**Kick-off memo: dual-port 10GbE RJ45 network adapter**

Our server customers want 10 Gb/s networking over the copper cabling they already have. We need a plug-in PCI Express card with two RJ45 ports. Plan for 200,000 a year.

**Where it goes**
- It fits x8 and x16 slots. The oldest servers run 5 GT/s a lane, with 8b/10b coding, and both ports must still run at full rate.
- PCI Express CEM low-profile limits apply: card up to 167.65 x 68.9 mm, parts up to 14.47 mm above the board and 2.67 mm below it.
- Some chassis have full-height openings (120 x 18.42 mm cover), others low-profile (79.2 x 18.42 mm). We want one stock item that a technician can change over with a screwdriver.
- At most 150 g.

**Ports**
- IEC 60603-7 sockets that take any standard plug, shielded or not.
- Contact force to TIA-1096: at least 0.98 N on every contact.
- Cat 6A connector crosstalk: 34 dB between pairs at 500 MHz.
- A latched plug holds against a 50 N pull.
- Link and speed are visible at each port with the cord in.

**Power and heat**
- At most 15 W, from the slot's 12 V, which gives up to 2.1 A.
- Full traffic in air of 0 to 55 °C. The server blows 2 m/s along the card toward the chassis's rear wall.
- No chip above 105 °C.
- Five years, day and night, without maintenance.

**Rules**
- Emissions to EN 55032 class A.
- RoHS.

The server is off when a card is fitted or removed. Processes and suppliers are open.

---

**What the brief comes down to**

Two ports need 20 Gb/s each way. Four lanes at 5 GT/s carry 4 x 5 x 0.8 = 16 Gb/s, which is too little; eight carry 32. So the card has an x8 edge. The loads are a 50 N tug on a cord, the force that clamps the cooler, and heat: 11.5 W in the controller and 13.4 W in all, or 13.4 / 12 = 1.1 A.

**Two ports under 14.47 mm**

1. *Ports side by side.* Two stacked mouths of 6.8 mm take 13.6 mm and leave 0.87 mm for every wall and both latch slots. Side by side, each jack is 17.8 mm wide and 13.4 mm high, at 22 mm pitch. Two identical jacks share one set of tools.

2. *Latch toward the board.* The contacts then loop under the roof, and the latch springs into an opening in the housing's underside. Its two catch shoulders are 2.15 mm deep and about 2.3 mm high at the root, so a 50 N tug shears them at 25 / (2.15 x 2.3) = 5 MPa.

3. *Contacts.* They are phosphor bronze, 0.4 mm thick, with gold over nickel. Each tip rests preloaded on a ledge, so the force is there as soon as a blade lifts it. The crest stands 5.7 mm above the cavity's floor and a blade 6.02 ±0.13 mm, so the lift is 0.2 to 0.5 mm.

4. *Crosstalk.* Eight parallel tails would couple the split pair 3-6 to its neighbours. The tails therefore leave in three rows, and the upper and lower rows widen from 0.7 to 1.7 mm to offset that coupling. A carrier moulded over all eight holds them.

5. *Plastics.* Housing and carrier are PPS with 40% glass, which stands lead-free soldering.

**Closing the gap to the chassis**

6. *Shield.* A folded 0.2 mm brass shell covers each jack's face, top and sides, with a separate back. Four fingers bridge the 0.2 mm gap to the bracket's window. Each is 1.8 mm wide, about 6.3 mm long, and pressed in 0.28 mm: 3 x 110,000 x 0.0012 x 0.28 / 6.3³ = 0.44 N. They root at the rear, so the bracket slides on over them.

7. *Two brackets, not one.* The chassis screw lies on opposite sides in the two formats, so a tall bracket with a snap-off top can't serve both. The tall one is fitted and the short one packed. Each has two ears under the board, with M3 threads in drawn collars that give 1.9 mm of thread where the 0.9 mm sheet alone would give less than two turns. Opposite the ears both brackets end flat at the standard edge. A folded lip there would stand 0.3 mm past it and leave only 0.9 mm of flat metal beside the windows, as its bend takes up 1.35 mm. The plain edge leaves 0.9 + 1.35 - 0.3 = 1.95 mm.

**Getting 11.5 W out without a fan**

8. *A wide sink.* A fan adds a wearing part to five years' duty. A sink over the 25 mm chip alone, at the full height allowed, has about 6 x 2 x 25 x 10.4 = 3,100 mm² of fin. At an assumed 25 W/m²K it would run 147 K above the air. Mine is 102.5 x 49.7 x 10.3 mm, cut away round the jacks and the inductors. Its twelve fins average about 78 mm long: 12 x 2 x 78 x 8.6 = 16,100 mm², or 29 K. They run along the card, as the air does.

9. *Clamp.* Two sprung push pins lie diagonally, with the chip midway between them. Each spring gives about 4.6 N/mm x 2.8 mm = 13 N. They press the sink through a soft pad onto the chip, which is the stop. With the pad squeezed to about 0.4 mm, it costs 0.0004 / (5 x 0.000225) x 11.5 = 4 K.

10. *Rest pins.* Four feet under the sink stop it rocking on the bare die. They stand about 0.2 mm clear of the board, so the springs' force stays on the chip.

**Keeping a 1.57 mm board flat**

11. *A bar on edge.* The springs bow the board. A steel bar 1 mm thick and 9.9 mm tall has a stiffness of 210,000 x 9.9³ / 12 = 17 x 10⁶ N·mm²; the board, 56 mm wide behind its edge tongue and at about 20 GPa, has 0.36 x 10⁶. The same strip laid flat would be 98 times less stiff than on edge. Eight shoulders, two to a leg, hold the bar 0.6 mm above the lanes that pass under it. It runs 26 mm from the chip's centre, so how far the board still bows under the chip, and what its solder balls then bear, must be worked out before release.

**Making 200,000 a year**

- Board: eight-layer FR4, etched, laminated, routed and bevelled; parts placed and reflowed.
- Brackets: DC01 steel in a progressive die, nickel plated. One 0.9 mm strip serves both; the ears' bend has a relief at each end.
- Stiffener: blanked flat from DC01 and tinned for soldering.
- Sink: 6063-T6 extrusion, sawn, milled, drilled and black anodised. This asks for one section, gaps under three times as deep as wide, and round inside corners in the bays.
- Rest pins: cold-headed brass, nickel plated.
- Housing: injection moulded, with one slide to the front and one to the rear. This asks for 0.5° of draft on the main walls and an underside that opens straight down.
- Carrier: moulded over the contacts.
- Shield, back and contacts: progressive dies; the brass is tinned over nickel.
- Pin springs are coiled; the thermal pad is die-cut from filled silicone.
- Bought: controller, magnetics modules, lamps, push pins, M3 x 4 screws and toothed washers.

**Order of assembly**

1. Reflow the small parts and the controller onto the board.
2. Mould a carrier over eight contacts and solder their tails into a magnetics module.
3. Slide this insert into the housing until it snaps, with a blade in the mouth lifting the tips onto their ledge.
4. Lay in the two lamps from the sides, push the shield on from the front, and snap in its back.
5. Set both jacks and the stiffener into the board. The staggered holes pinch the bar's legs and keep it upright. Solder.
6. Press the rest pins into the sink and stick on the pad.
7. Lower the sink, add the springs, and push the pins until they click.
8. Slide the bracket over the jacks and drive its two screws through their washers.
9. Test traffic on both ports, and pack with the short bracket.

**Check against the brief**

- Volume: every made piece has a process suited to 200,000 a year; not costed.
- Slot and full rate: met by the x8 edge; traffic to be tested.
- Outline: met, 152.4 x 68.9 mm for the board, or 155.3 mm long with the jacks, of 167.65 allowed. The 68.9 mm is the full height allowed, so the routing has no slack upward.
- Height above the board: met, 13.9 of 14.47 mm at the shield's fingers before the bracket presses them in.
- Depth below the board: met, 2.4 of 2.67 mm at the push pins.
- Both chassis formats: met, changed over with two screws, and both covers are 18.42 mm wide. Fit beside a neighbouring card is to be tested.
- Mass: met, about 130 of 150 g.
- Any standard plug: mouth sizes follow IEC 60603-7; to be tested with gauges.
- Contact force: to be tested. I estimate 1.0 N for a low blade on a pulled cord, which is hardly above 0.98 N. The tolerances of strip and bends must be added to that sum before release, and the loops' preload raised if it falls short.
- Crosstalk: missed by about 1 dB on my estimate, 33 dB against 34. The controller's cancellers don't change the socket's own figure, so before release the wide parts of the upper and lower tails must be resized until it measures 34 dB. The model still has the tails before this resizing.
- 50 N pull: to be tested; the catches' 5 MPa is under a tenth of the shear strength of PPS with 40% glass, 70 MPa or so.
- Link and speed visible: met, with a lamp on either side of each mouth.
- Power: met on the budget, 13.4 of 15 W and 1.1 of 2.1 A.
- Chip below 105 °C: to be tested. Of the 50 K available, the fins take 29 and the pad 4. That leaves 17 K for spreading in the 1.7 mm base and for the air's own warming. The bracket has no vents, so the air must turn off past the card's long edges ahead of it; this is the main thermal risk. Spreading and air flow have to be calculated before release; if they take more than the 17 K, the sink must grow, in base and fins, into the 1.9 mm left above it.
- Five years: to be tested; nothing on the card moves in service.
- Emissions: to be tested.
- RoHS: to be confirmed by suppliers' declarations.

design.py (build123d, millimetres) builds the pieces and their assembly, and ends with product, the parts list, where each made piece names the folder of its shop programs. Its other words: bodies: what moves as one, the first standing still; joins: how the copies of a body hold; flexible: thin and springy; springs: their two ends; order: each copy with the way it comes from, and how far; show: about six seconds of the product at work; stands: false if it is held, hung or bolted down; mounted: what a wall, door or bench holds; beside: lies by the product; part_of: the larger machine; yearly: how many are made in a year; spec: the ratings, loads, sizes and flows of such a product; tools: tool points with their payload.

FILE: design.py
"""Dual-port 10GBASE-T PCI Express x8 adapter. Card sizes: x from the board's bracket end, y from the fingers' edge, z from its underside."""
from collections import namedtuple
from math import atan2, cos, radians, sin, tan

from build123d import *


# Circuit board: PCI Express CEM low-profile card, x8 edge connector
BOARD_L, BOARD_H, BOARD_T = 152.4, 68.9, 1.57
BOARD_LOW, TAB_LOW, TAB_L = 12.75, 4.5, 15
GUARD_X = (33.35, 41.35)
TONGUE_X = (45, 96.3)
KEY_X, KEY_W, KEY_DEPTH = 57.15, 1.9, 8.4
TONGUE_CHAMFER, RMIDDLE_R = 0.5, 1
BEVEL_DEPTH, BEVEL_ANGLE = 1.3, 20
TOOLING_HOLES, HOLE_D = ((37.3, 9), (148, 65.4)), 3.2
SCREW_X, SCREW_Y = 6.2, (9, 63)

# Brackets: PCI Express CEM, 120 and 79.2 x 18.42 x 0.86 +-0.08
BRACKET_T, BRACKET_W = 0.9, 18.42  # stock strip within that range, stiff enough to be tumbled
BRACKET_X, BRACKET_Z = -1.88, BOARD_T + 6.35  # outer face, centre line
Height = namedtuple("Height", "head length side")  # side: +1 if the chassis screw lies on the solder side
FULL_HEIGHT, LOW_PROFILE = Height(104.86, 120.02, 1), Height(68.08, 79.2, -1)
TIP_W, TIP_L, TIP_BENT, TIP_ANGLE = 10.2, 7.3, 4.2, 5
PILOT_D, PILOT_FROM_TIP = 4.75, 13
HEAD_W, HEAD_DEPTH, HEAD_JOG, HEAD_NECK = 19.05, 11.43, 2.54, 2.8
SLOT_W, SLOT_FROM_FACE, SLOT_DEPTH = 4.4, 5.08, 5.4
NOTCH_ROOT, NOTCH_MOUTH, NOTCH_DEPTH = 3, 4.6, 2.6
FLANGE_DEPTH, FOLD_R = 4, BRACKET_T / 2  # the flange joins the ears; the opposite edge ends flat, to keep within the cover's width
RELIEF_W, RELIEF_DEPTH = 1.2, 0.5
EAR_W, EAR_END = 6.4, 4
COLLAR_D, COLLAR_H, SCREW_D, SCREW_L = 3.9, 1, 3, 4  # 3.7 turns of M3, within the 2.67 allowed under the board
WASHER_D, WASHER_T = 6, 0.4
DIMPLE_Y, DIMPLE_Z, DIMPLE_D, DIMPLE_H = 15.7, 3.2, 2, 0.4
WINDOW_GAP = 0.2

# Jacks: IEC 60603-7 (RJ45), latch toward the board. x from the jack's face, z from the board
JACK_X, JACK_Y = -2.9, (27.6, 49.6)
JACK_L, JACK_W, JACK_H = 28, 17.8, 13.4
MOUTH_W, MOUTH_H, MOUTH_TOP, LEAD_IN = 11.9, 6.8, 10.7, 0.4
LATCH_W, LATCH_H, LEVER_W, LEVER_H = 6.3, 1.6, 4.06, 1.3
CATCH_X, STOP_X, NOSE_X, STOP_H = 2.4, 8.5, 11, 1.3
MOUTH_LOW = MOUTH_TOP - MOUTH_H
LATCH_LOW = MOUTH_LOW - LATCH_H
LEVER_LOW = LATCH_LOW - LEVER_H

# Shield and its back
SHIELD_T, SHIELD_R, SHIELD_PLAY, SLIT = 0.2, 0.25, 0.05, 0.45
FINGER_W, FINGER_ROOT, FINGER_END, FINGER_Y, FINGER_Z, FINGER_R = 1.8, 8.1, 0.65, 5.1, 6.5, 0.4
# Each finger steps up from its root at the rear, and slides on the window's edge with its crest, which goes in by 0.28 of an elastic 0.42
FINGER_RUNS = ((25, 0.35), (-22.5, 5.6), (-35, 0.6))  # bend and length of step, arm and lead-in
FRAME_W, FRAME_NOTCH_W, FRAME_NOTCH_Z = 13.1, 7.7, 0.45
LAMP_WINDOW_W = 16.6  # the frame's edge keeps each lamp in its seat
GROUND_TAB_W, GROUND_TAB_L, GROUND_TAB_Z, GROUND_TAB_ANGLE = 2.8, 5.5, 6.2, 86
SILL_TAB_W, SILL_TAB_L = 3.8, 0.8
ROOF_NOTCH_W, ROOF_NOTCH_L = 2.4, 2.4
FLAP_H, FLAP_L, ROOF_FLAP_W, ROOF_FLAP_L, FLAP_FREE = 11.6, 4.5, 6.2, 2, 4  # the back's flaps spring against the shield from inside
LANCE_W, LANCE_L, LANCE_ROOT, LANCE_ANGLE = 2, 2, 3.5, 7  # its end butts on the edge of a window in the shield
LEG_W, LEG_L, LEG_X, BACK_LEG_Y, LEG_HOLE = 1, 3, (8, 20), 6.9, 1.3

# Housing
WALL, DRAFT, STANDOFF = 1, 0.5, 0.3
STEP_X, ROOF_END, REAR_W, ARM_H = 13, 16.5, 14, 7.5
CHANNEL_W, CHANNEL_LOW, ROOF_LOW = 8.4, 8.3, 12.35
COMB_X, COMB_SLOT, LEDGE_END, LEDGE_Z = (4.1, 5.2), 0.55, 5.1, 11.15
RAIL_Z, RAIL_H, RAIL_W, HOOK_L, HOOK_H, HOOK_W = 4.6, 1.6, 0.4, 1.8, 2.4, 0.35
RELIEF_L, RELIEF_H = 3.4, 0.5  # room for the fingers' tips
POST_X, POST_Y, POST_D, POST_L, POST_HOLE = 9.5, 5.7, 2.3, 2.6, 2.5
SOLE_END, FOOT_X, FOOT_L, FOOT_W = 4, 24, 2, 0.8
CORING_X, CORING_L, CORING_W = 4, 5, 3

# Contacts: each rises from the carrier, loops forward, and rests with its tip on the ledge, preloaded.
CONTACT_PITCH, CONTACT_W, CONTACT_T, CONTACT_R = 1.02, 0.45, 0.4, 1.2
STEM_X, STEM_W, STEM_TOP, CROWN_L, LOOP_FREE = 1.2, 0.7, 10.2, 0.6, 3.1  # x from the carrier's front
BEAM_L, BEAM_TAPER, BEAM_SLOPE, RAMP_L, RAMP_SLOPE, REST_L = 3.5, 1.6, 30, 1.85, 35, 0.7
CONTACT_Y = {way: (4.5 - way) * CONTACT_PITCH for way in range(1, 9)}  # IEC 60603-7: 1 on the left, looking into the mouth with the latch down
# Their tails lie in three rows; the upper and lower ones widen to plates that offset the split pair's crosstalk (33 dB or more between all pairs at 500 MHz)
Row = namedtuple("Row", "ways z width")
MIDDLE, UPPER, LOWER = Row((2, 7), 3.4, STEM_W), Row((4, 6, 8), 5.2, 1.7), Row((1, 3, 5), 1.6, 1.7)
CARRIER_L, CARRIER_Z, CARRIER_PLAY, CARRIER_SLOPE, TAIL_L = 7, (0.6, 7), 0.03, 3, 2
MAGNETICS_L, MAGNETICS_W, MAGNETICS_H = 7.4, 11, 12
LEAD_D, LEAD_HOLE = 0.4, 0.7
MAGNETICS_PINS = [(25.5, pair + half) for pair in (4.2, 1.4, -1.4, -4.2) for half in (0.65, -0.65)] + [(22, -2), (22, 2)]
LAMP_L, LAMP_W, LAMP_H, LAMP_Y, LAMP_Z = 4, 1.8, 3, 7.75, 9.9
LAMP_LEAD_X, LAMP_LEAD_PITCH = (14, 16.5), 2
PAD_ARCH_X, PAD_ARCH_H = (LAMP_LEAD_X[0] - 1.2, LAMP_LEAD_X[1] + 1.2), 0.6  # the shield clears the lamps' pads

# Controller and heat sink
CHIP_W, BALLS_H, SUBSTRATE_H, DIE_W, DIE_H = 25, 0.4, 0.9, 15, 0.5
PAD_W, PAD_T, PAD_R = 17, 0.5, 1
PAD_Z = BOARD_T + BALLS_H + SUBSTRATE_H + DIE_H
SINK_Z = PAD_Z + PAD_T
SINK_H, BASE_T = 10.3, 1.7
FINS, FIN_Y, FIN_PITCH, FIN_ROOT, FIN_TIP, ROOT_R = 12, 18.6, 4.4, 1.3, 1, 0.4
SINK_Y = (FIN_Y - FIN_ROOT / 2, FIN_Y + (FINS - 1) * FIN_PITCH + FIN_ROOT / 2)
SINK_X = (11, 113.5)
SINK_BAYS = (  # cut away round the jacks and three inductors: floor x, from y, to y
    (29, 10, 61), (104, 10, 30), (104, 35.2, 48.2), (101.5, 54.8, 64.2))
BAY_R = 2.1
PUSH_PINS = [(x, FIN_Y + (gap + 0.5) * FIN_PITCH) for x, gap in ((44.5, 0), (75.2, 10))]
REST_PINS = [(x, FIN_Y + (gap + 0.5) * FIN_PITCH) for x, gap in ((38, 2), (90.5, 2), (33, 7), (80.5, 7))]
CHIP_AT = tuple((a + b) / 2 for a, b in zip(*PUSH_PINS))  # midway between the springs
CLEARING_L = 7.5
PIN_HEAD_D, PIN_HEAD_H = 5, 1.2
PIN_D, BARB_D, BARB_L, BARB_W, PIN_SLIT = 2.9, 3.9, 2.4, 2.4, 1.2
SPRING_D, SPRING_WIRE, SPRING_L, SPRING_FREE, SPRING_COILS = 4.6, 0.55, 4.2, 7, 3
REST_D, REST_TIGHT = 2, 0.05
REST_FOOT_D, REST_FOOT_H, REST_EDGE = 3, 2, 0.3  # with the pad squeezed, the feet stand 0.2 off the board: they leave the springs' force to the chip, and stop the sink rocking

# Stiffener
BAR_X, BAR_Y, BAR_H, BAR_T, BAR_R = (16, 146.5), 16.9, 10.5, 1, 1
BAR_LEG_X = (21.5, 55.5, 99, 139)
BAR_LEG_W, BAR_LEG_L, BAR_HOLE = 1.6, 2.8, 2.3
BAR_STAGGER = 0.38  # holes to either side in turn pinch the legs and hold the bar upright for soldering
BAR_HOLES = [(x, BAR_Y + BAR_STAGGER * (-1) ** k) for k, x in enumerate(BAR_LEG_X)]
BAR_FOOT_W, BAR_LIFT = 4, 0.6  # shoulders hold the bar off the lanes that pass under it

SPARE_AT = (53.5, 116)
LIFT = HEAD_W + HEAD_JOG - BRACKET_W / 2 - BRACKET_Z

# Sheet metal: a wall is an outline of corners (x, y[, radius]); a fold carries the next wall, whose y runs on from the bend
Wall = namedtuple("Wall", "outline cutouts folds", defaults=((), ()))
Fold = namedtuple("Fold", "at heading width angle radius wall free", defaults=(0,))  # free: degrees that a spring is bent further than it sits


def rounded(corners):
    with BuildSketch() as face:
        Polygon(*[c[:2] for c in corners], align=None)
        for x, y, radius in (c for c in corners if len(c) == 3):
            fillet(face.vertices().sort_by_distance((x, y, 0))[0], radius)
    return face.sketch


def symmetric(half):
    return half + [(-c[0], *c[1:]) for c in reversed(half)]


def oblong(x0, x1, y0, y1, *radius):
    return [(x0, y0, *radius), (x1, y0, *radius), (x1, y1, *radius), (x0, y1, *radius)]


def tab(width, length, *radius, folds=()):
    return Wall(symmetric([(width / 2, 0), (width / 2, length, *radius)]), (), folds)


def chain(width, radius, runs):
    """A tongue of one width: (bend, length) from its root on. Gives the first bend and the wall behind it."""
    (angle, length), *rest = runs
    if not rest:
        return angle, radius, tab(width, length, 0.15)
    return angle, radius, tab(width, length, folds=[Fold((0, length), 90, width, *chain(width, radius, rest))])


def slit(width, root, end):
    """The opening round a tongue that points to -y."""
    return symmetric([(width / 2, root), (width / 2, root + 0.1), (width / 2 + SLIT, root + 0.1), (width / 2 + SLIT, end, 0.2)])


def sheet_metal(wall, thickness):
    with BuildPart() as sheet:
        with BuildSketch():
            add(rounded(wall.outline))
            for cutout in wall.cutouts:
                add(rounded(cutout), mode=Mode.SUBTRACT)
        extrude(amount=thickness, dir=(0, 0, 1))
        for fold in wall.folds:
            edge = Plane(Pos(fold.at) * Rot(Z=fold.heading - 90))
            centre = thickness + fold.radius if fold.angle > 0 else -fold.radius
            hinge = Axis(edge.from_local_coords((0, 0, centre)), edge.x_dir * fold.angle)
            with BuildSketch(Plane(edge.origin, edge.x_dir, -edge.y_dir)):
                Rectangle(fold.width, thickness, align=(Align.CENTER, Align.MIN))
            revolve(axis=hinge, revolution_arc=abs(fold.angle))
            add((edge * sheet_metal(fold.wall, thickness)).rotate(hinge, abs(fold.angle)))
    return sheet.part


def board_outline():
    (x0, x1), (g0, g1), key, c = TONGUE_X, GUARD_X, KEY_W / 2, TONGUE_CHAMFER
    return [(0, TAB_LOW), (TAB_L, TAB_LOW), (TAB_L, BOARD_LOW, RMIDDLE_R), (g0, BOARD_LOW, 1.8), (g0, TAB_LOW), (g1, TAB_LOW),
            (g1, BOARD_LOW, 1.8), (x0, BOARD_LOW, 1.8), (x0, c), (x0 + c, 0), (KEY_X - key - c, 0), (KEY_X - key, c),
            (KEY_X - key, KEY_DEPTH, 0.9), (KEY_X + key, KEY_DEPTH, 0.9), (KEY_X + key, c), (KEY_X + key + c, 0), (x1 - c, 0), (x1, c),
            (x1, BOARD_LOW, RMIDDLE_R), (BOARD_L, BOARD_LOW), (BOARD_L, BOARD_H), (0, BOARD_H)]


def on_jacks(points):
    return [(JACK_X + x, y0 + y) for y0 in JACK_Y for x, y in points]


SCREWS = [(SCREW_X, y) for y in SCREW_Y]
POSTS = [(POST_X, side * POST_Y) for side in (-1, 1)]
SHIELD_LEGS = [(x, side * (JACK_W - SHIELD_T) / 2) for x in LEG_X for side in (-1, 1)] + [(JACK_L - SHIELD_T / 2, side * BACK_LEG_Y) for side in (-1, 1)]
LAMP_LEADS = [(x, side * LAMP_Y) for side in (-1, 1) for x in LAMP_LEAD_X]


def make_board():
    holes = {HOLE_D: [*TOOLING_HOLES, *SCREWS, *PUSH_PINS], BAR_HOLE: BAR_HOLES, POST_HOLE: on_jacks(POSTS),
             LEG_HOLE: on_jacks(SHIELD_LEGS), LEAD_HOLE: on_jacks(MAGNETICS_PINS + LAMP_LEADS)}
    bevel = BEVEL_DEPTH * tan(radians(BEVEL_ANGLE))
    with BuildPart() as board:
        with BuildSketch():
            add(rounded(board_outline()))
            for d, places in holes.items():
                with Locations(*places):
                    Circle(d / 2, mode=Mode.SUBTRACT)
        extrude(amount=BOARD_T)
        with BuildSketch(Plane.YZ):
            Polygon((0, 0), (BEVEL_DEPTH, 0), (0, bevel), align=None)
            Polygon((0, BOARD_T), (0, BOARD_T - bevel), (BEVEL_DEPTH, BOARD_T), align=None)
        extrude(amount=BOARD_L, mode=Mode.SUBTRACT)
    return board.part


def bracket_plate(height):
    """x across the bracket toward the solder side, y as on the card, z inward from the outer face."""
    half, knee, tip = BRACKET_W / 2, FOLD_R + BRACKET_T, height.head - height.length
    neck, flare = height.head - BRACKET_T, HEAD_W + HEAD_JOG - BRACKET_W
    ear_x = BRACKET_Z + BRACKET_T - knee
    ears = (SCREW_Y[0] - EAR_W / 2, SCREW_Y[1] + EAR_W / 2)
    tongue = [(TIP_W / 2, tip + TIP_BENT), (TIP_W / 2, tip + TIP_L, 1), (half, tip + TIP_L + half - TIP_W / 2, 1)]
    flared = [(half, neck - 2 - flare, 1), (half + flare, neck - 2, 1), (half + flare, neck)]
    jogged = [(half, neck - HEAD_NECK - 1 - HEAD_JOG, 1), (half - HEAD_JOG, neck - HEAD_NECK - 1, 1), (half - HEAD_JOG, neck)]

    def relief(x, y, way):
        return [(x, y), (x - RELIEF_DEPTH, y, 0.45), (x - RELIEF_DEPTH, y + way * RELIEF_W, 0.45), (half, y + way * RELIEF_W, 0.45)]

    if height.side > 0:
        solder_top, component_top = relief(ear_x, ears[1], 1) + flared, jogged
    else:
        solder_top, component_top = [(ear_x, ears[1]), (half - HEAD_JOG, ears[1]), (half - HEAD_JOG, neck)], flared
    solder = tongue + relief(ear_x, ears[0], -1)[::-1] + solder_top
    component = tongue + component_top

    depth, slot, w = HEAD_DEPTH - BRACKET_T, SLOT_FROM_FACE - BRACKET_T, HEAD_W / 2
    head = [(-w, 0), (w, 0), (w, slot - SLOT_W / 2, 0.8), (w - SLOT_DEPTH, slot - SLOT_W / 2, 2.1), (w - SLOT_DEPTH, slot + SLOT_W / 2, 2.1),
            (w, slot + SLOT_W / 2, 0.8), (w, depth, 2.5), *symmetric([(NOTCH_MOUTH / 2, depth, 0.8), (NOTCH_ROOT / 2, depth - NOTCH_DEPTH, 0.8)]), (-w, depth, 1.9)]
    middle, reach, web = sum(SCREW_Y) / 2, SCREW_X + EAR_END - BRACKET_X - knee, FLANGE_DEPTH - knee
    flange = [(ears[0], 0), (ears[0], reach, 2), (ears[0] + EAR_W, reach, 2), (ears[0] + EAR_W, web, 1),
              (ears[1] - EAR_W, web, 1), (ears[1] - EAR_W, reach, 2), (ears[1], reach, 2), (ears[1], 0)]
    window_x = (BRACKET_Z - BOARD_T - JACK_H - WINDOW_GAP, BRACKET_Z - BOARD_T + WINDOW_GAP)
    return Wall(solder + [(-c[0], *c[1:]) for c in reversed(component)],
                [oblong(*window_x, y - JACK_W / 2 - WINDOW_GAP, y + JACK_W / 2 + WINDOW_GAP, 0.45) for y in JACK_Y],
                [Fold((0, tip + TIP_BENT), 270, TIP_W, TIP_ANGLE, BRACKET_T, tab(TIP_W, TIP_BENT - 0.1, 1.3)),
                 Fold((ear_x, middle), 0, ears[1] - ears[0], 90, FOLD_R, Wall([(middle - c[0], *c[1:]) for c in flange])),
                 Fold((height.side * (half + flare - w), neck), 90, HEAD_W, -90, BRACKET_T, Wall([(height.side * c[0], *c[1:]) for c in head]))])


def make_bracket(height=FULL_HEIGHT):
    with BuildPart() as bracket:
        add(sheet_metal(bracket_plate(height), BRACKET_T))
        with BuildSketch():
            with Locations((0, height.head - height.length + PILOT_FROM_TIP)):
                Circle(PILOT_D / 2)
        extrude(amount=BRACKET_T, mode=Mode.SUBTRACT)
        with Locations((BRACKET_Z - DIMPLE_Z, DIMPLE_Y)):  # half-sheared dimple
            Cylinder(DIMPLE_D / 2, BRACKET_T + DIMPLE_H, align=(Align.CENTER, Align.CENTER, Align.MIN))
            Cylinder(DIMPLE_D / 2, 2 * DIMPLE_H, mode=Mode.SUBTRACT)
        for d, mode in ((COLLAR_D, Mode.ADD), (SCREW_D, Mode.SUBTRACT)):  # drawn collars, tapped M3
            with BuildSketch(Plane.YZ.offset(BRACKET_Z)):
                with Locations(*[(y, SCREW_X - BRACKET_X) for y in SCREW_Y]):
                    Circle(d / 2)
            extrude(amount=BRACKET_T + COLLAR_H, mode=mode)
    return bracket.part


def make_low_bracket():
    return make_bracket(LOW_PROFILE)


def stiffener_outline():
    leg = symmetric([(-BAR_FOOT_W / 2, BAR_LIFT), (-BAR_FOOT_W / 2, 0), (-BAR_LEG_W / 2, 0), (-BAR_LEG_W / 2, -BAR_LEG_L, 0.6)])
    legs = [(x + c[0], *c[1:]) for x in BAR_LEG_X for c in leg]
    return [(BAR_X[0], BAR_LIFT, BAR_R), *legs, (BAR_X[1], BAR_LIFT, BAR_R), (BAR_X[1], BAR_H, BAR_R), (BAR_X[0], BAR_H, BAR_R)]


def make_stiffener():
    with BuildPart() as bar:
        with BuildSketch():
            add(rounded(stiffener_outline()))
        extrude(amount=BAR_T)
    return bar.part


def sink_section():
    """The extruded profile, in y and z."""
    with BuildSketch() as section:
        with Locations((SINK_Y[0], 0)):
            Rectangle(SINK_Y[1] - SINK_Y[0], BASE_T, align=Align.MIN)
        with Locations(*[(FIN_Y + k * FIN_PITCH, 0) for k in range(FINS)]):
            Polygon(*symmetric([(FIN_ROOT / 2, BASE_T), (FIN_TIP / 2, SINK_H)]), align=None)
        levels = section.vertices().group_by(Axis.Y)
        fillet(levels[1].sort_by(Axis.X)[1:-1] + levels[2], ROOT_R)
    return section.sketch


def make_heat_sink():
    with BuildPart() as sink:
        with BuildSketch(Plane.YZ.offset(SINK_X[0])):
            add(sink_section())
        extrude(amount=SINK_X[1] - SINK_X[0])
        with BuildSketch():
            for floor, y0, y1 in SINK_BAYS:
                add(rounded(oblong(floor, 0 if floor < CHIP_AT[0] else BOARD_L, y0, y1, BAY_R)))
        extrude(amount=SINK_H, mode=Mode.SUBTRACT)
        with BuildSketch(Plane.XY.offset(BASE_T)):  # two fins cleared round each push pin
            with Locations(*PUSH_PINS):
                Rectangle(CLEARING_L, 2 * FIN_PITCH)
        extrude(amount=SINK_H, mode=Mode.SUBTRACT)
        with Locations(*PUSH_PINS):
            Hole(HOLE_D / 2)
        with Locations(*REST_PINS):
            Hole(REST_D / 2)
    return sink.part


def rest_pin_profile():
    shank, foot, e = (REST_D + REST_TIGHT) / 2, REST_FOOT_D / 2, REST_EDGE
    return [(0, -REST_FOOT_H), (foot - e, -REST_FOOT_H), (foot, e - REST_FOOT_H), (foot, 0), (shank, 0), (shank, BASE_T - e), (shank - e / 2, BASE_T), (0, BASE_T)]


def make_rest_pin():
    with BuildPart() as pin:
        with BuildSketch(Plane.XZ):
            Polygon(*rest_pin_profile(), align=None)
        revolve(axis=Axis.Z)
    return pin.part


def make_push_pin():
    """The barbs bear at z = 0."""
    neck = SINK_Z + BASE_T + SPRING_L
    with BuildPart() as pin:
        with BuildSketch(Plane.XZ):
            add(rounded([(0, -BARB_L), (1, -BARB_L), (BARB_D / 2, -0.4), (BARB_D / 2, 0), (PIN_D / 2, 0), (PIN_D / 2, neck),
                         (PIN_HEAD_D / 2, neck), (PIN_HEAD_D / 2, neck + PIN_HEAD_H, 0.6), (0, neck + PIN_HEAD_H)]))
        revolve(axis=Axis.Z)
        with BuildSketch(Plane.XZ):
            SlotCenterToCenter(2 * SINK_Z, PIN_SLIT, rotation=90)
        extrude(amount=BARB_D, both=True, mode=Mode.SUBTRACT)
        with Locations(*[(0, side * (BARB_W + BARB_D) / 2) for side in (-1, 1)]):  # flats, so that the closed barbs pass the hole
            Box(BARB_D, BARB_D, BARB_L, align=(Align.CENTER, Align.CENTER, Align.MAX), mode=Mode.SUBTRACT)
    return pin.part

def make_pin_spring():
    """13 N as fitted. Drawn as the sleeve that its coils fill"""
    with BuildPart() as spring:
        with BuildSketch():
            Circle(SPRING_D / 2)
            Circle(SPRING_D / 2 - SPRING_WIRE, mode=Mode.SUBTRACT)
        extrude(amount=SPRING_L)
    return spring.part

def make_controller():
    with BuildPart() as chip:
        z = 0
        for width, height in ((CHIP_W - 1.4, BALLS_H), (CHIP_W, SUBSTRATE_H), (DIE_W, DIE_H)):  # the balls as one layer
            with BuildSketch(Plane.XY.offset(z)):
                Rectangle(width, width)
            extrude(amount=height)
            z += height
    return chip.part


def make_thermal_pad():
    with BuildPart() as pad:
        with BuildSketch():
            RectangleRounded(PAD_W, PAD_W, PAD_R)
        extrude(amount=PAD_T)
    return pad.part


HOUSING_INSET = SHIELD_T + SHIELD_PLAY
HOUSING_H, HOUSING_END = JACK_H - HOUSING_INSET, JACK_L - HOUSING_INSET
POCKET_Y, CARRIER_END = REAR_W / 2 - WALL, STEP_X + CARRIER_L


def housing_body():
    """The block round the plug, a hood over the contacts, and two arms that reach the shield's back."""
    front, rear = JACK_W / 2 - HOUSING_INSET, REAR_W / 2
    with BuildPart() as body:
        for half, end, top in ((front, STEP_X, HOUSING_H), (rear, ROOF_END, HOUSING_H), (rear, HOUSING_END, ARM_H)):
            with BuildSketch(Plane.XY.offset(STANDOFF)):
                Polygon(*oblong(HOUSING_INSET, end, -half, half), align=None)
            extrude(amount=top - STANDOFF, taper=DRAFT)
    return body.part


def housing_front_room():
    """All that opens to the front: plug cavity, latch slots, lamp seats, room for the shield's tabs and fingers."""
    grow, mouth = STOP_X * tan(radians(DRAFT)), HOUSING_INSET + LEAD_IN  # true size at the plug's stops
    with BuildPart() as room:
        with BuildSketch(Plane.YZ):
            Polygon(*oblong(-MOUTH_W / 2 - grow, MOUTH_W / 2 + grow, MOUTH_LOW - grow, MOUTH_TOP + grow), align=None)
        extrude(amount=NOSE_X, taper=DRAFT)
        with Locations((STOP_X, 0, MOUTH_LOW + STOP_H)):  # the plug's stops
            Box(NOSE_X, JACK_W, 2 * STOP_H, align=(Align.MIN, Align.CENTER, Align.MAX), mode=Mode.SUBTRACT)
        for width, low, top, depth in ((LATCH_W, LATCH_LOW, MOUTH_LOW + STOP_H, NOSE_X), (LEVER_W, LEVER_LOW - SHIELD_T, LATCH_LOW, CATCH_X),
                                       (FRAME_W, GROUND_TAB_Z - GROUND_TAB_W / 2 - 0.1, GROUND_TAB_Z + GROUND_TAB_W / 2 + 0.1, GROUND_TAB_L + 1)):
            with BuildSketch(Plane.YZ):
                Polygon(*oblong(-width / 2, width / 2, low, top), align=None)
            extrude(amount=depth)
        for width, low, top in ((MOUTH_W, MOUTH_LOW - grow, MOUTH_TOP + grow), (LATCH_W, LATCH_LOW, MOUTH_LOW)):  # lead-ins on floor, roof and catches
            with BuildSketch(Plane.XZ):
                Polygon((0, low - mouth), (mouth + 0.1, low + 0.1), (mouth + 0.1, top - 0.1), (0, top + mouth), align=None)
            extrude(amount=width / 2, both=True)
        for width, height, depth in ((LAMP_W + 0.1, LAMP_H + 0.2, HOUSING_INSET + LAMP_L + 0.05), (WALL, LAMP_LEAD_PITCH + 0.8, STEP_X)):  # lamp seats and lead grooves
            with BuildSketch(Plane.YZ):
                with Locations(*[(side * JACK_W / 2, LAMP_Z) for side in (-1, 1)]):
                    Rectangle(JACK_W - 2 * LAMP_Y + width, height)
            extrude(amount=depth, taper=DRAFT)
        with BuildSketch(Plane.YZ):
            with Locations(*[(side * FINGER_Y, HOUSING_H) for side in (-1, 1)]):
                Rectangle(FINGER_W + 2 * SLIT, 2 * RELIEF_H)
            with Locations(*[(side * (JACK_W / 2 - HOUSING_INSET), FINGER_Z) for side in (-1, 1)]):
                Rectangle(2 * RELIEF_H, FINGER_W + 2 * SLIT)
        extrude(amount=RELIEF_L)
    return room.part


def pocket_section(low, top, play=0):
    """Between the arms, with a rail on each."""
    wall, rail, rise = POCKET_Y - play, POCKET_Y - RAIL_W - play, RAIL_H / 2 + play
    return symmetric([(wall, low), (wall, RAIL_Z - rise), (rail, RAIL_Z - rise), (rail, RAIL_Z + rise), (wall, RAIL_Z + rise), (wall, top)])


def housing_rear_room():
    """All that opens to the rear: the insert's pocket, the contacts' channel, and the comb with the ledge for their tips."""
    roof = ROOF_LOW + (STEP_X - COMB_X[1]) * tan(radians(DRAFT))
    with BuildPart() as room:
        with BuildSketch(Plane.YZ.offset(STEP_X)):
            Polygon(*pocket_section(HOOK_H, roof), align=None)
        extrude(amount=JACK_L - STEP_X, taper=-DRAFT)
        with BuildSketch(Plane.YZ.offset(STEP_X)):
            Polygon(*oblong(-CHANNEL_W / 2, CHANNEL_W / 2, CHANNEL_LOW, roof), align=None)
        extrude(amount=COMB_X[1] - STEP_X, taper=DRAFT)
        for y in CONTACT_Y.values():
            with BuildSketch(Plane.XZ.offset(-y)):
                Polygon((COMB_X[0], LEDGE_Z), (LEDGE_END - 0.1, LEDGE_Z), (LEDGE_END, LEDGE_Z - 0.1), (LEDGE_END, CHANNEL_LOW + 1),
                        (COMB_X[1], CHANNEL_LOW + 1), (COMB_X[1], ROOF_LOW), (COMB_X[0], ROOF_LOW), align=None)
            extrude(amount=COMB_SLOT / 2, both=True)
    return room.part


def housing_under_room():
    """All that opens downward: the room behind the catch, corings, and the gap between the arms with the hooks that latch the insert."""
    wall, hook = POCKET_Y + 0.05, CARRIER_END + 0.05
    half = [(STEP_X, POCKET_Y), (hook, wall), (hook, wall - CARRIER_PLAY - HOOK_W), (hook + HOOK_L, wall), (JACK_L, wall)]
    with BuildPart() as room:
        with BuildSketch():
            Polygon(*oblong(CATCH_X, NOSE_X, -LATCH_W / 2, LATCH_W / 2), align=None)
        extrude(amount=LATCH_LOW)
        with BuildSketch():
            with Locations(*[(CORING_X, y) for _, y in POSTS]):
                RectangleRounded(CORING_L, CORING_W, 0.5)
        extrude(amount=MOUTH_LOW - WALL, taper=DRAFT)
        with BuildSketch():
            Polygon(*[(x, -y) for x, y in half], *half[::-1], align=None)
        extrude(amount=HOOK_H)
    return room.part


def make_jack_housing():
    with BuildPart() as housing:
        add(housing_body())
        with BuildSketch():  # it stands on a sole and two feet, clear of the solder's heat and flux
            Polygon(*oblong(HOUSING_INSET, SOLE_END, HOUSING_INSET - JACK_W / 2, JACK_W / 2 - HOUSING_INSET), align=None)
            with Locations(*[(FOOT_X, side * (REAR_W - WALL) / 2) for side in (-1, 1)]):
                Rectangle(FOOT_L, FOOT_W)
        extrude(amount=STANDOFF, dir=(0, 0, 1))
        for room in (housing_front_room(), housing_rear_room(), housing_under_room()):
            add(room, mode=Mode.SUBTRACT)
        with BuildSketch(Plane.XY.offset(STANDOFF)):
            with Locations(*POSTS):
                Circle(POST_D / 2)
        extrude(amount=-POST_L - STANDOFF)
        chamfer(housing.edges().group_by(Axis.Z)[0], 0.4)
    return housing.part


def shield_roof():
    """x across the jack, y from its face, z outward from the roof's underside."""
    knee, r = SHIELD_R + SHIELD_T, SHIELD_R
    half, drop, mid = JACK_W / 2 - knee, JACK_H - knee, (JACK_L + knee) / 2
    finger, opening = chain(FINGER_W, FINGER_R, FINGER_RUNS), slit(FINGER_W, FINGER_ROOT, FINGER_END)
    lance_x = JACK_L - knee - LANCE_ROOT
    catch = oblong(lance_x - 0.2, lance_x + LANCE_L + 0.1, drop - FINGER_Z - LANCE_W / 2 - 0.15, drop - FINGER_Z + LANCE_W / 2 + 0.15, 0.1)

    def side(s):
        front, rear = [(x + LEG_W / 2, x - LEG_W / 2, LEG_L) for x in LEG_X]
        foot = [corner for x1, x0, depth in (rear, (*PAD_ARCH_X[::-1], -PAD_ARCH_H), front)
                for corner in ((x1, drop), (x1, drop + depth, 0.3), (x0, drop + depth, 0.3), (x0, drop))]
        bay = [(c[1], drop - FINGER_Z + c[0], *c[2:]) for c in slit(FINGER_W, FINGER_ROOT, knee)]  # open to the front edge
        outline = [(knee, 0), (JACK_L, 0), (JACK_L, drop), *foot, (knee, drop), *bay[3::-1], *bay[:3:-1]]
        return Wall([(s * (mid - c[0]), *c[1:]) for c in outline], [[(s * (mid - c[0]), *c[1:]) for c in catch]],
                    [Fold((s * (mid - FINGER_ROOT), drop - FINGER_Z), 90 - 90 * s, FINGER_W, *finger)])

    tab_y, sill_z, lamp = MOUTH_W / 2 + knee, LEVER_LOW - knee, (LAMP_Z - LAMP_H / 2, LAMP_Z + LAMP_H / 2)
    tab_z = (GROUND_TAB_Z - GROUND_TAB_W / 2, GROUND_TAB_Z + GROUND_TAB_W / 2)
    mouth = [(SILL_TAB_W / 2, sill_z), (SILL_TAB_W / 2, FRAME_NOTCH_Z), (FRAME_NOTCH_W / 2, FRAME_NOTCH_Z, 0.2), (FRAME_NOTCH_W / 2, LATCH_LOW, 0.2),
             (FRAME_W / 2, LATCH_LOW, 0.2), (FRAME_W / 2, tab_z[0]), (tab_y, tab_z[0]), (tab_y, tab_z[1]), (FRAME_W / 2, tab_z[1]),
             (FRAME_W / 2, lamp[0], 0.2), (LAMP_WINDOW_W / 2, lamp[0], 0.2), (LAMP_WINDOW_W / 2, lamp[1], 0.2), (FRAME_W / 2, lamp[1]),
             (FRAME_W / 2, MOUTH_TOP + LEAD_IN + 0.1)]
    face = Wall(symmetric([(half, 0), (half, 0.2), (JACK_W / 2, 0.2), (JACK_W / 2, drop, 0.2)]), [symmetric([(c[0], drop - c[1], *c[2:]) for c in mouth])],
                [*[Fold((s * tab_y, drop - GROUND_TAB_Z), 90 + 90 * s, GROUND_TAB_W, -GROUND_TAB_ANGLE, r, tab(GROUND_TAB_W, GROUND_TAB_L, 0.5)) for s in (-1, 1)],
                 Fold((0, drop - sill_z), 270, SILL_TAB_W, -90, r, tab(SILL_TAB_W, SILL_TAB_L, 0.2))])
    notch, floor = ROOF_NOTCH_W / 2, JACK_L - ROOF_NOTCH_L
    return Wall(symmetric([(half, knee), (half, JACK_L), (notch, JACK_L), (notch, floor - 0.5, 0.15), (notch - 0.4, floor - 0.5, 0.15), (notch - 0.4, floor, 0.15)]),
                [[(s * FINGER_Y + c[0], *c[1:]) for c in opening] for s in (-1, 1)],
                [*[Fold((s * FINGER_Y, FINGER_ROOT), 270, FINGER_W, *finger) for s in (-1, 1)],
                 Fold((0, knee), 270, 2 * half, -90, r, face),
                 *[Fold((s * half, mid), 90 - 90 * s, JACK_L - knee, -90, r, side(s)) for s in (-1, 1)]])


def make_jack_shield():
    return sheet_metal(shield_roof(), SHIELD_T)


def shield_back_plate():
    """x across the jack, y up from the board, z rearward. A lance in each side flap snaps into the shield."""
    inset, y = SHIELD_R + 2 * SHIELD_T, BACK_LEG_Y
    half, top = JACK_W / 2 - inset, JACK_H - inset
    outline = [(y - LEG_W / 2, 0), (y - LEG_W / 2, -LEG_L, 0.3), (y + LEG_W / 2, -LEG_L, 0.3), (y + LEG_W / 2, 0), (half, 0, 0.2), (half, top)]
    flap = Wall(tab(FLAP_H, FLAP_L, 0.6).outline, [slit(LANCE_W, LANCE_ROOT, LANCE_ROOT - LANCE_L - SLIT)],
                [Fold((0, LANCE_ROOT), 270, LANCE_W, LANCE_ANGLE, SHIELD_R, tab(LANCE_W, LANCE_L))])
    return Wall(symmetric(outline), (),
                [*[Fold((s * half, FINGER_Z), 90 - 90 * s, FLAP_H, -90, SHIELD_R, flap, -FLAP_FREE) for s in (-1, 1)],
                 *[Fold((s * (ROOF_NOTCH_W + ROOF_FLAP_W + 1) / 2, top), 90, ROOF_FLAP_W, -90, SHIELD_R, tab(ROOF_FLAP_W, ROOF_FLAP_L, 0.6), -FLAP_FREE) for s in (-1, 1)]])


def make_shield_back():
    return sheet_metal(shield_back_plate(), SHIELD_T)


def contact_strip(row):
    """x across the jack, y forward from the end of the tail's flat, z up from its underside."""
    wide, narrow, r, turn = STEM_W / 2, CONTACT_W / 2, CONTACT_R, -(90 + BEAM_SLOPE) / 2
    beam = Wall(symmetric([(wide, 0), (narrow, BEAM_TAPER), (narrow, BEAM_L)]), (),
                [Fold((0, BEAM_L), 90, CONTACT_W, *chain(CONTACT_W, r, ((BEAM_SLOPE + RAMP_SLOPE, RAMP_L), (-RAMP_SLOPE, REST_L))))])
    crown = tab(STEM_W, CROWN_L, folds=[Fold((0, CROWN_L), 90, STEM_W, turn, r, beam, LOOP_FREE)])
    rise, out = STEM_TOP - row.z - CONTACT_T / 2 - r, STEM_X + CONTACT_T + r - CARRIER_L
    stem = tab(STEM_W, rise, folds=[Fold((0, rise), 90, STEM_W, turn, r, crown, LOOP_FREE)])
    tail = [(wide, 0), (row.width / 2, -0.2), (row.width / 2, out + 0.8), (narrow, out + 0.6), (narrow, out - TAIL_L)]
    return Wall(symmetric(tail), (), [Fold((0, 0), 90, STEM_W, 90, r, stem)])


def make_contact(row=MIDDLE):
    return sheet_metal(contact_strip(row), CONTACT_T)


def make_upper_contact():
    return make_contact(UPPER)


def make_lower_contact():
    return make_contact(LOWER)


def in_carrier(row, way):
    return Pos(STEM_X + CONTACT_T + CONTACT_R, CONTACT_Y[way], row.z - CONTACT_T / 2) * Rot(Z=90)


def lead_frame():
    return [in_carrier(row, way) * make_contact(row) for row in (MIDDLE, UPPER, LOWER) for way in row.ways]


def carrier_top():
    """All above the carrier behind the contacts' stems."""
    return Pos(STEM_X + CONTACT_T / 2, 0, CARRIER_Z[1]) * Rot(Y=CARRIER_SLOPE) * Box(40, 60, 40, align=(Align.MIN, Align.CENTER, Align.MIN), mode=Mode.PRIVATE)


def carrier_body():
    with BuildPart() as body:
        with BuildSketch(Plane.YZ):
            Polygon(*pocket_section(*CARRIER_Z, CARRIER_PLAY), align=None)
        extrude(amount=CARRIER_L, taper=-DRAFT)
        add(carrier_top(), mode=Mode.SUBTRACT)
    return body.part


def make_contact_carrier():
    """Moulded over the eight contacts. It slides on the housing's rails, and snaps behind the hooks."""
    contacts = lead_frame()
    with BuildPart() as carrier:
        add(carrier_body())
        add(contacts, mode=Mode.SUBTRACT)
    return carrier.part


def make_magnetics():
    """The contacts' tails are soldered in the plated holes of its front board. Pins 1-2, 3-4, 5-6 and 7-8 serve contacts 1-2, 3-6, 4-5 and 7-8."""
    with BuildPart() as module:
        with Locations((CARRIER_END, 0, STANDOFF)):
            Box(MAGNETICS_L, MAGNETICS_W, MAGNETICS_H, align=(Align.MIN, Align.CENTER, Align.MIN))
        with BuildSketch(Plane.XY.offset(STANDOFF)):
            with Locations(*MAGNETICS_PINS):
                Circle(LEAD_D / 2)
        extrude(amount=-LEG_L - STANDOFF)
        with BuildSketch(Plane.YZ.offset(CARRIER_END)):
            with Locations(*[(CONTACT_Y[way], row.z) for row in (MIDDLE, UPPER, LOWER) for way in row.ways]):
                Circle(LEAD_HOLE / 2)
        extrude(amount=TAIL_L + 0.3, mode=Mode.SUBTRACT)
    return module.part


def make_lamp():
    with BuildPart() as lamp:
        with Locations((HOUSING_INSET, 0, LAMP_Z)):
            Box(LAMP_L, LAMP_W, LAMP_H, align=(Align.MIN, Align.CENTER, Align.CENTER))
        for x, z in zip(LAMP_LEAD_X, (LAMP_Z - LAMP_LEAD_PITCH / 2, LAMP_Z + LAMP_LEAD_PITCH / 2)):
            with BuildLine(Plane.XZ) as lead:
                FilletPolyline((LAMP_L, z), (x, z), (x, -LEG_L), radius=0.8)
            with BuildSketch(Plane.YZ.offset(LAMP_L)):
                with Locations((0, z)):
                    Circle(LEAD_D / 2)
            sweep(path=lead.line)
    return lamp.part


def make_screw():
    """ISO 7045 pan head, cross recess."""
    with BuildPart() as screw:
        with BuildSketch(Plane.XZ):
            add(rounded([(0, -SCREW_L), (SCREW_D / 2 - 0.35, -SCREW_L), (SCREW_D / 2, 0.35 - SCREW_L), (SCREW_D / 2, 0), (2.8, 0), (2.8, 2.4, 1.3), (0, 2.4)]))
        revolve(axis=Axis.Z)
        with BuildSketch(Plane.XY.offset(2.4)):
            Rectangle(3, 0.8)
            Rectangle(0.8, 3)
        extrude(amount=-1.4, mode=Mode.SUBTRACT)
    return screw.part


def make_washer():
    """DIN 6797 J. Its teeth are drawn pressed flat, as one ring"""
    with BuildPart() as washer:
        with BuildSketch():
            Circle(WASHER_D / 2)
            Circle(HOLE_D / 2, mode=Mode.SUBTRACT)
        extrude(amount=WASHER_T)
    return washer.part


if __name__ == "__main__":
    card = Pos(0, 0, LIFT)
    jacks = [card * Pos(JACK_X, y, BOARD_T) for y in JACK_Y]
    lean = atan2(HEAD_DEPTH + TIP_BENT * sin(radians(TIP_ANGLE)), LOW_PROFILE.length)  # the spare lies on its head's edge and its tip
    spare = Plane((*SPARE_AT, HEAD_DEPTH * cos(lean) - LOW_PROFILE.head * sin(lean)), (0, -1, 0), (-sin(lean), 0, cos(lean)))
    inserts = [jack * Pos(STEP_X, 0) for jack in jacks]
    housing, shield, back, magnetics, lamp = make_jack_housing(), make_jack_shield(), make_shield_back(), make_magnetics(), make_lamp()
    carrier, middle, upper, lower = make_contact_carrier(), make_contact(), make_upper_contact(), make_lower_contact()
    screw, washer, rest_pin, push_pin, spring = make_screw(), make_washer(), make_rest_pin(), make_push_pin(), make_pin_spring()
    assembly = Compound(children=[
        card * make_board(),  # Circuit board-1
        card * Plane((BRACKET_X, 0, BRACKET_Z), (0, 0, -1), (1, 0, 0)).location * make_bracket(),  # Bracket-1
        *[card * Pos(x, y, BOARD_T) * washer for x, y in SCREWS],  # Lock washer
        *[card * Pos(x, y, BOARD_T + WASHER_T) * screw for x, y in SCREWS],  # Bracket screw
        card * Pos(0, BAR_Y + BAR_T / 2, BOARD_T) * Rot(X=90) * make_stiffener(),  # Stiffener-1
        card * Pos(*CHIP_AT, BOARD_T) * make_controller(),  # Controller-1
        card * Pos(*CHIP_AT, PAD_Z) * make_thermal_pad(),  # Thermal pad-1
        card * Pos(0, 0, SINK_Z) * make_heat_sink(),  # Heat sink-1
        *[card * Pos(x, y, SINK_Z) * rest_pin for x, y in REST_PINS],  # Rest pin
        *[card * Pos(x, y, 0) * push_pin for x, y in PUSH_PINS],  # Push pin
        *[card * Pos(x, y, SINK_Z + BASE_T) * spring for x, y in PUSH_PINS],  # Pin spring
        *[jack * housing for jack in jacks],  # Jack housing
        *[jack * Pos(0, 0, JACK_H - SHIELD_T) * Rot(Z=-90) * shield for jack in jacks],  # Jack shield
        *[jack * Plane.YZ.offset(JACK_L - SHIELD_T).location * back for jack in jacks],  # Shield back
        *[jack * magnetics for jack in jacks],  # Magnetics
        *[insert * carrier for insert in inserts],  # Contact carrier
        *[insert * in_carrier(MIDDLE, way) * middle for insert in inserts for way in MIDDLE.ways],  # Contact
        *[insert * in_carrier(UPPER, way) * upper for insert in inserts for way in UPPER.ways],  # Upper contact
        *[insert * in_carrier(LOWER, way) * lower for insert in inserts for way in LOWER.ways],  # Lower contact
        *[jack * Pos(0, -LAMP_Y) * lamp for jack in jacks],  # Lamp
        *[jack * Pos(0, LAMP_Y) * lamp for jack in jacks],  # Speed lamp
        spare.location * make_low_bracket(),  # Low bracket-1
    ])


def copies(name, first, last):
    return [f"{name}-{n}" for n in range(first, last + 1)]


def contacts(n):
    return [*copies("Contact", 2 * n - 1, 2 * n), *copies("Upper contact", 3 * n - 2, 3 * n), *copies("Lower contact", 3 * n - 2, 3 * n)]


def jack_steps(n):
    return [{"group": f"insert {n}", "steps": [{"put": contacts(n)}, {"put": [f"Contact carrier-{n}"], "from": [1, 0, 0], "travel": 10},  # moulded over them
                                              {"put": [f"Magnetics-{n}"], "from": [1, 0, 0], "travel": 10}]},
            {"group": f"jack {n}", "steps": [{"put": [f"Jack housing-{n}"]},
                                            {"put": [f"@insert {n}"], "from": [1, 0, 0], "travel": 30},  # a blade in the mouth lifts the tips onto the ledge
                                            {"put": [f"Lamp-{n}"], "from": [0, -1, 0], "travel": 5},
                                            {"put": [f"Speed lamp-{n}"], "from": [0, 1, 0], "travel": 5},
                                            {"put": [f"Jack shield-{n}"], "from": [-1, 0, 0], "travel": 30},
                                            {"put": [f"Shield back-{n}"], "from": [1, 0, 0], "travel": 10}]}]

COLLARS = [{"male": False, "d": SCREW_D, "pitch": 0.5, "from": [BRACKET_Z, y, SCREW_X - BRACKET_X],
            "to": [BRACKET_Z + BRACKET_T + COLLAR_H, y, SCREW_X - BRACKET_X]} for y in SCREW_Y]
UP = {"from": [0, 0, 1], "travel": 25}
SOLDERED = ["Controller-1", "Stiffener-1", *[f"{name}-{n}" for name in ("Jack shield", "Shield back", "Magnetics", "Lamp", "Speed lamp") for n in (1, 2)]]
SPRING_CONTACT = {"material": "phosphor bronze", "finish": "gold", "flexible": True}  # spring temper
product = {
    "name": "Dual-port 10GBASE-T PCI Express x8 network adapter",
    "yearly": 200000,
    "pieces": {
        "Circuit board": {"folder": "board", "material": "FR4", "finish": "#2c6b3f plastic"},
        "Bracket": {"folder": "bracket", "material": "steel DC01", "finish": "nickel", "threads": COLLARS},
        "Low bracket": {"folder": "low_bracket", "material": "steel DC01", "finish": "nickel", "threads": COLLARS},
        "Bracket screw": {"bought": "ISO7045 M3x4"},
        "Lock washer": {"bought": "toothed lock washer DIN 6797 J M3, 6 x 0.4", "material": "spring steel", "finish": "zinc steel", "grams": 0.05},
        "Stiffener": {"folder": "stiffener", "material": "steel DC01", "finish": "tin"},
        "Controller": {"bought": "dual 10GBASE-T Ethernet controller chip, FCBGA-576 25 x 25, 11.5 W", "finish": "dark grey plastic", "grams": 3},
        "Thermal pad": {"folder": "thermal_pad", "material": "silicone", "finish": "grey rubber"},  # ceramic-filled, 5 W/mK; the springs squeeze it by about 0.1
        "Heat sink": {"folder": "heat_sink", "material": "aluminium 6063-T6", "finish": "black anodised"},
        "Rest pin": {"folder": "rest_pin", "material": "brass C260", "finish": "nickel"},
        "Push pin": {"bought": "heat sink push pin 3 x 13, barbed", "material": "PA6", "finish": "black plastic", "grams": 0.1, "flexible": True},
        "Pin spring": {"folder": "pin_spring", "material": "spring steel", "finish": "blackened steel"},
        "Jack housing": {"folder": "jack_housing", "material": "PPS-GF40", "finish": "black plastic"},  # V0, and stands lead-free soldering
        "Contact carrier": {"folder": "contact_carrier", "material": "PPS-GF40", "finish": "black plastic"},
        "Jack shield": {"folder": "jack_shield", "material": "brass C260", "finish": "tin", "flexible": True},
        "Shield back": {"folder": "shield_back", "material": "brass C260", "finish": "tin", "flexible": True},
        "Magnetics": {"bought": "10GBASE-T magnetics module, 4 transformers and chokes with termination, 1500 V", "finish": "black plastic", "grams": 2.5},
        "Contact": {"folder": "contact", **SPRING_CONTACT},
        "Upper contact": {"folder": "upper_contact", **SPRING_CONTACT},
        "Lower contact": {"folder": "lower_contact", **SPRING_CONTACT},
        "Lamp": {"bought": "LED 1.8 x 3 rectangular, green, 2.1 V 10 mA, formed leads", "finish": "#4d5a50 plastic", "grams": 0.1},
        "Speed lamp": {"bought": "LED 1.8 x 3 rectangular, green and yellow back to back, 2.1 V 10 mA, formed leads", "finish": "#4d5a50 plastic", "grams": 0.1},
    },
    "bodies": {"card": ["Circuit board-1"]},
    "joins": [*[[copy, "Circuit board-1", "solder"] for copy in SOLDERED],
              *[[f"Contact carrier-{n}", contact, "overmould"] for n in (1, 2) for contact in contacts(n)],
              *[[contact, f"Magnetics-{n}", "solder"] for n in (1, 2) for contact in contacts(n)],
              *[[f"{a}-{n}", f"{b}-{n}", "snap"] for n in (1, 2) for a, b in (("Contact carrier", "Jack housing"), ("Shield back", "Jack shield"))],
              *[[pin, "Heat sink-1", "press"] for pin in copies("Rest pin", 1, 4)],
              *[[pin, "Circuit board-1", "snap"] for pin in copies("Push pin", 1, 2)],
              ["Thermal pad-1", "Heat sink-1", "glue"]],  # it clings by its own tack, and the springs clamp it
    "springs": [{"copy": f"Pin spring-{k + 1}", "from": ["card", [x, y, LIFT + SINK_Z + BASE_T]], "to": ["card", [x, y, LIFT + SINK_Z + BASE_T + SPRING_L]]}
                for k, (x, y) in enumerate(PUSH_PINS)],
    "order": [*jack_steps(1), *jack_steps(2),
              {"group": "cooler", "steps": [{"put": ["Heat sink-1"]}, {"put": [*copies("Rest pin", 1, 4), "Thermal pad-1"], "from": [0, 0, -1], "travel": 10}]},
              {"put": ["Circuit board-1"]}, {"put": ["Controller-1"], **UP}, {"put": ["@jack 1"], **UP}, {"put": ["@jack 2"], **UP}, {"put": ["Stiffener-1"], **UP},
              {"put": ["@cooler"], **UP}, {"put": copies("Pin spring", 1, 2), **UP}, {"put": copies("Push pin", 1, 2), **UP},
              {"put": ["Bracket-1"], "from": [-1, 0, 0], "travel": 20}, {"put": copies("Lock washer", 1, 2), **UP}, {"put": copies("Bracket screw", 1, 2), **UP},
              {"put": ["Low bracket-1"], **UP}],
    "show": [{"light": True, "seconds": 2}, {"light": False, "seconds": 0.5}, {"light": True, "seconds": 0.5}, {"light": False, "seconds": 0.5}, {"light": True, "seconds": 2.5}],
    "stands": False, "mounted": ["Bracket-1"], "beside": ["Low bracket-1"], "part_of": "server",
    "spec": {"mates": [["Circuit board-1", "PCIe card"], ["Bracket-1", "PCIe bracket"], ["Low bracket-1", "PCIe bracket"], ["Jack housing-1", "RJ45 jack"]],
             "swap": {"pull": [0, 1, 0], "grip": "Bracket-1", "tools": True},  # server off; the screw at the bracket's head is the chassis's
             "air": {"in": [1, 0, 0], "watts": 13.4, "rise": 15, "m_s": 2},  # an open card in the server's draught, which leaves round the blind bracket
             "volts": 12, "watts": 13.4, "grams": 130, "ambient": 55, "celsius": [0, 55]},
}
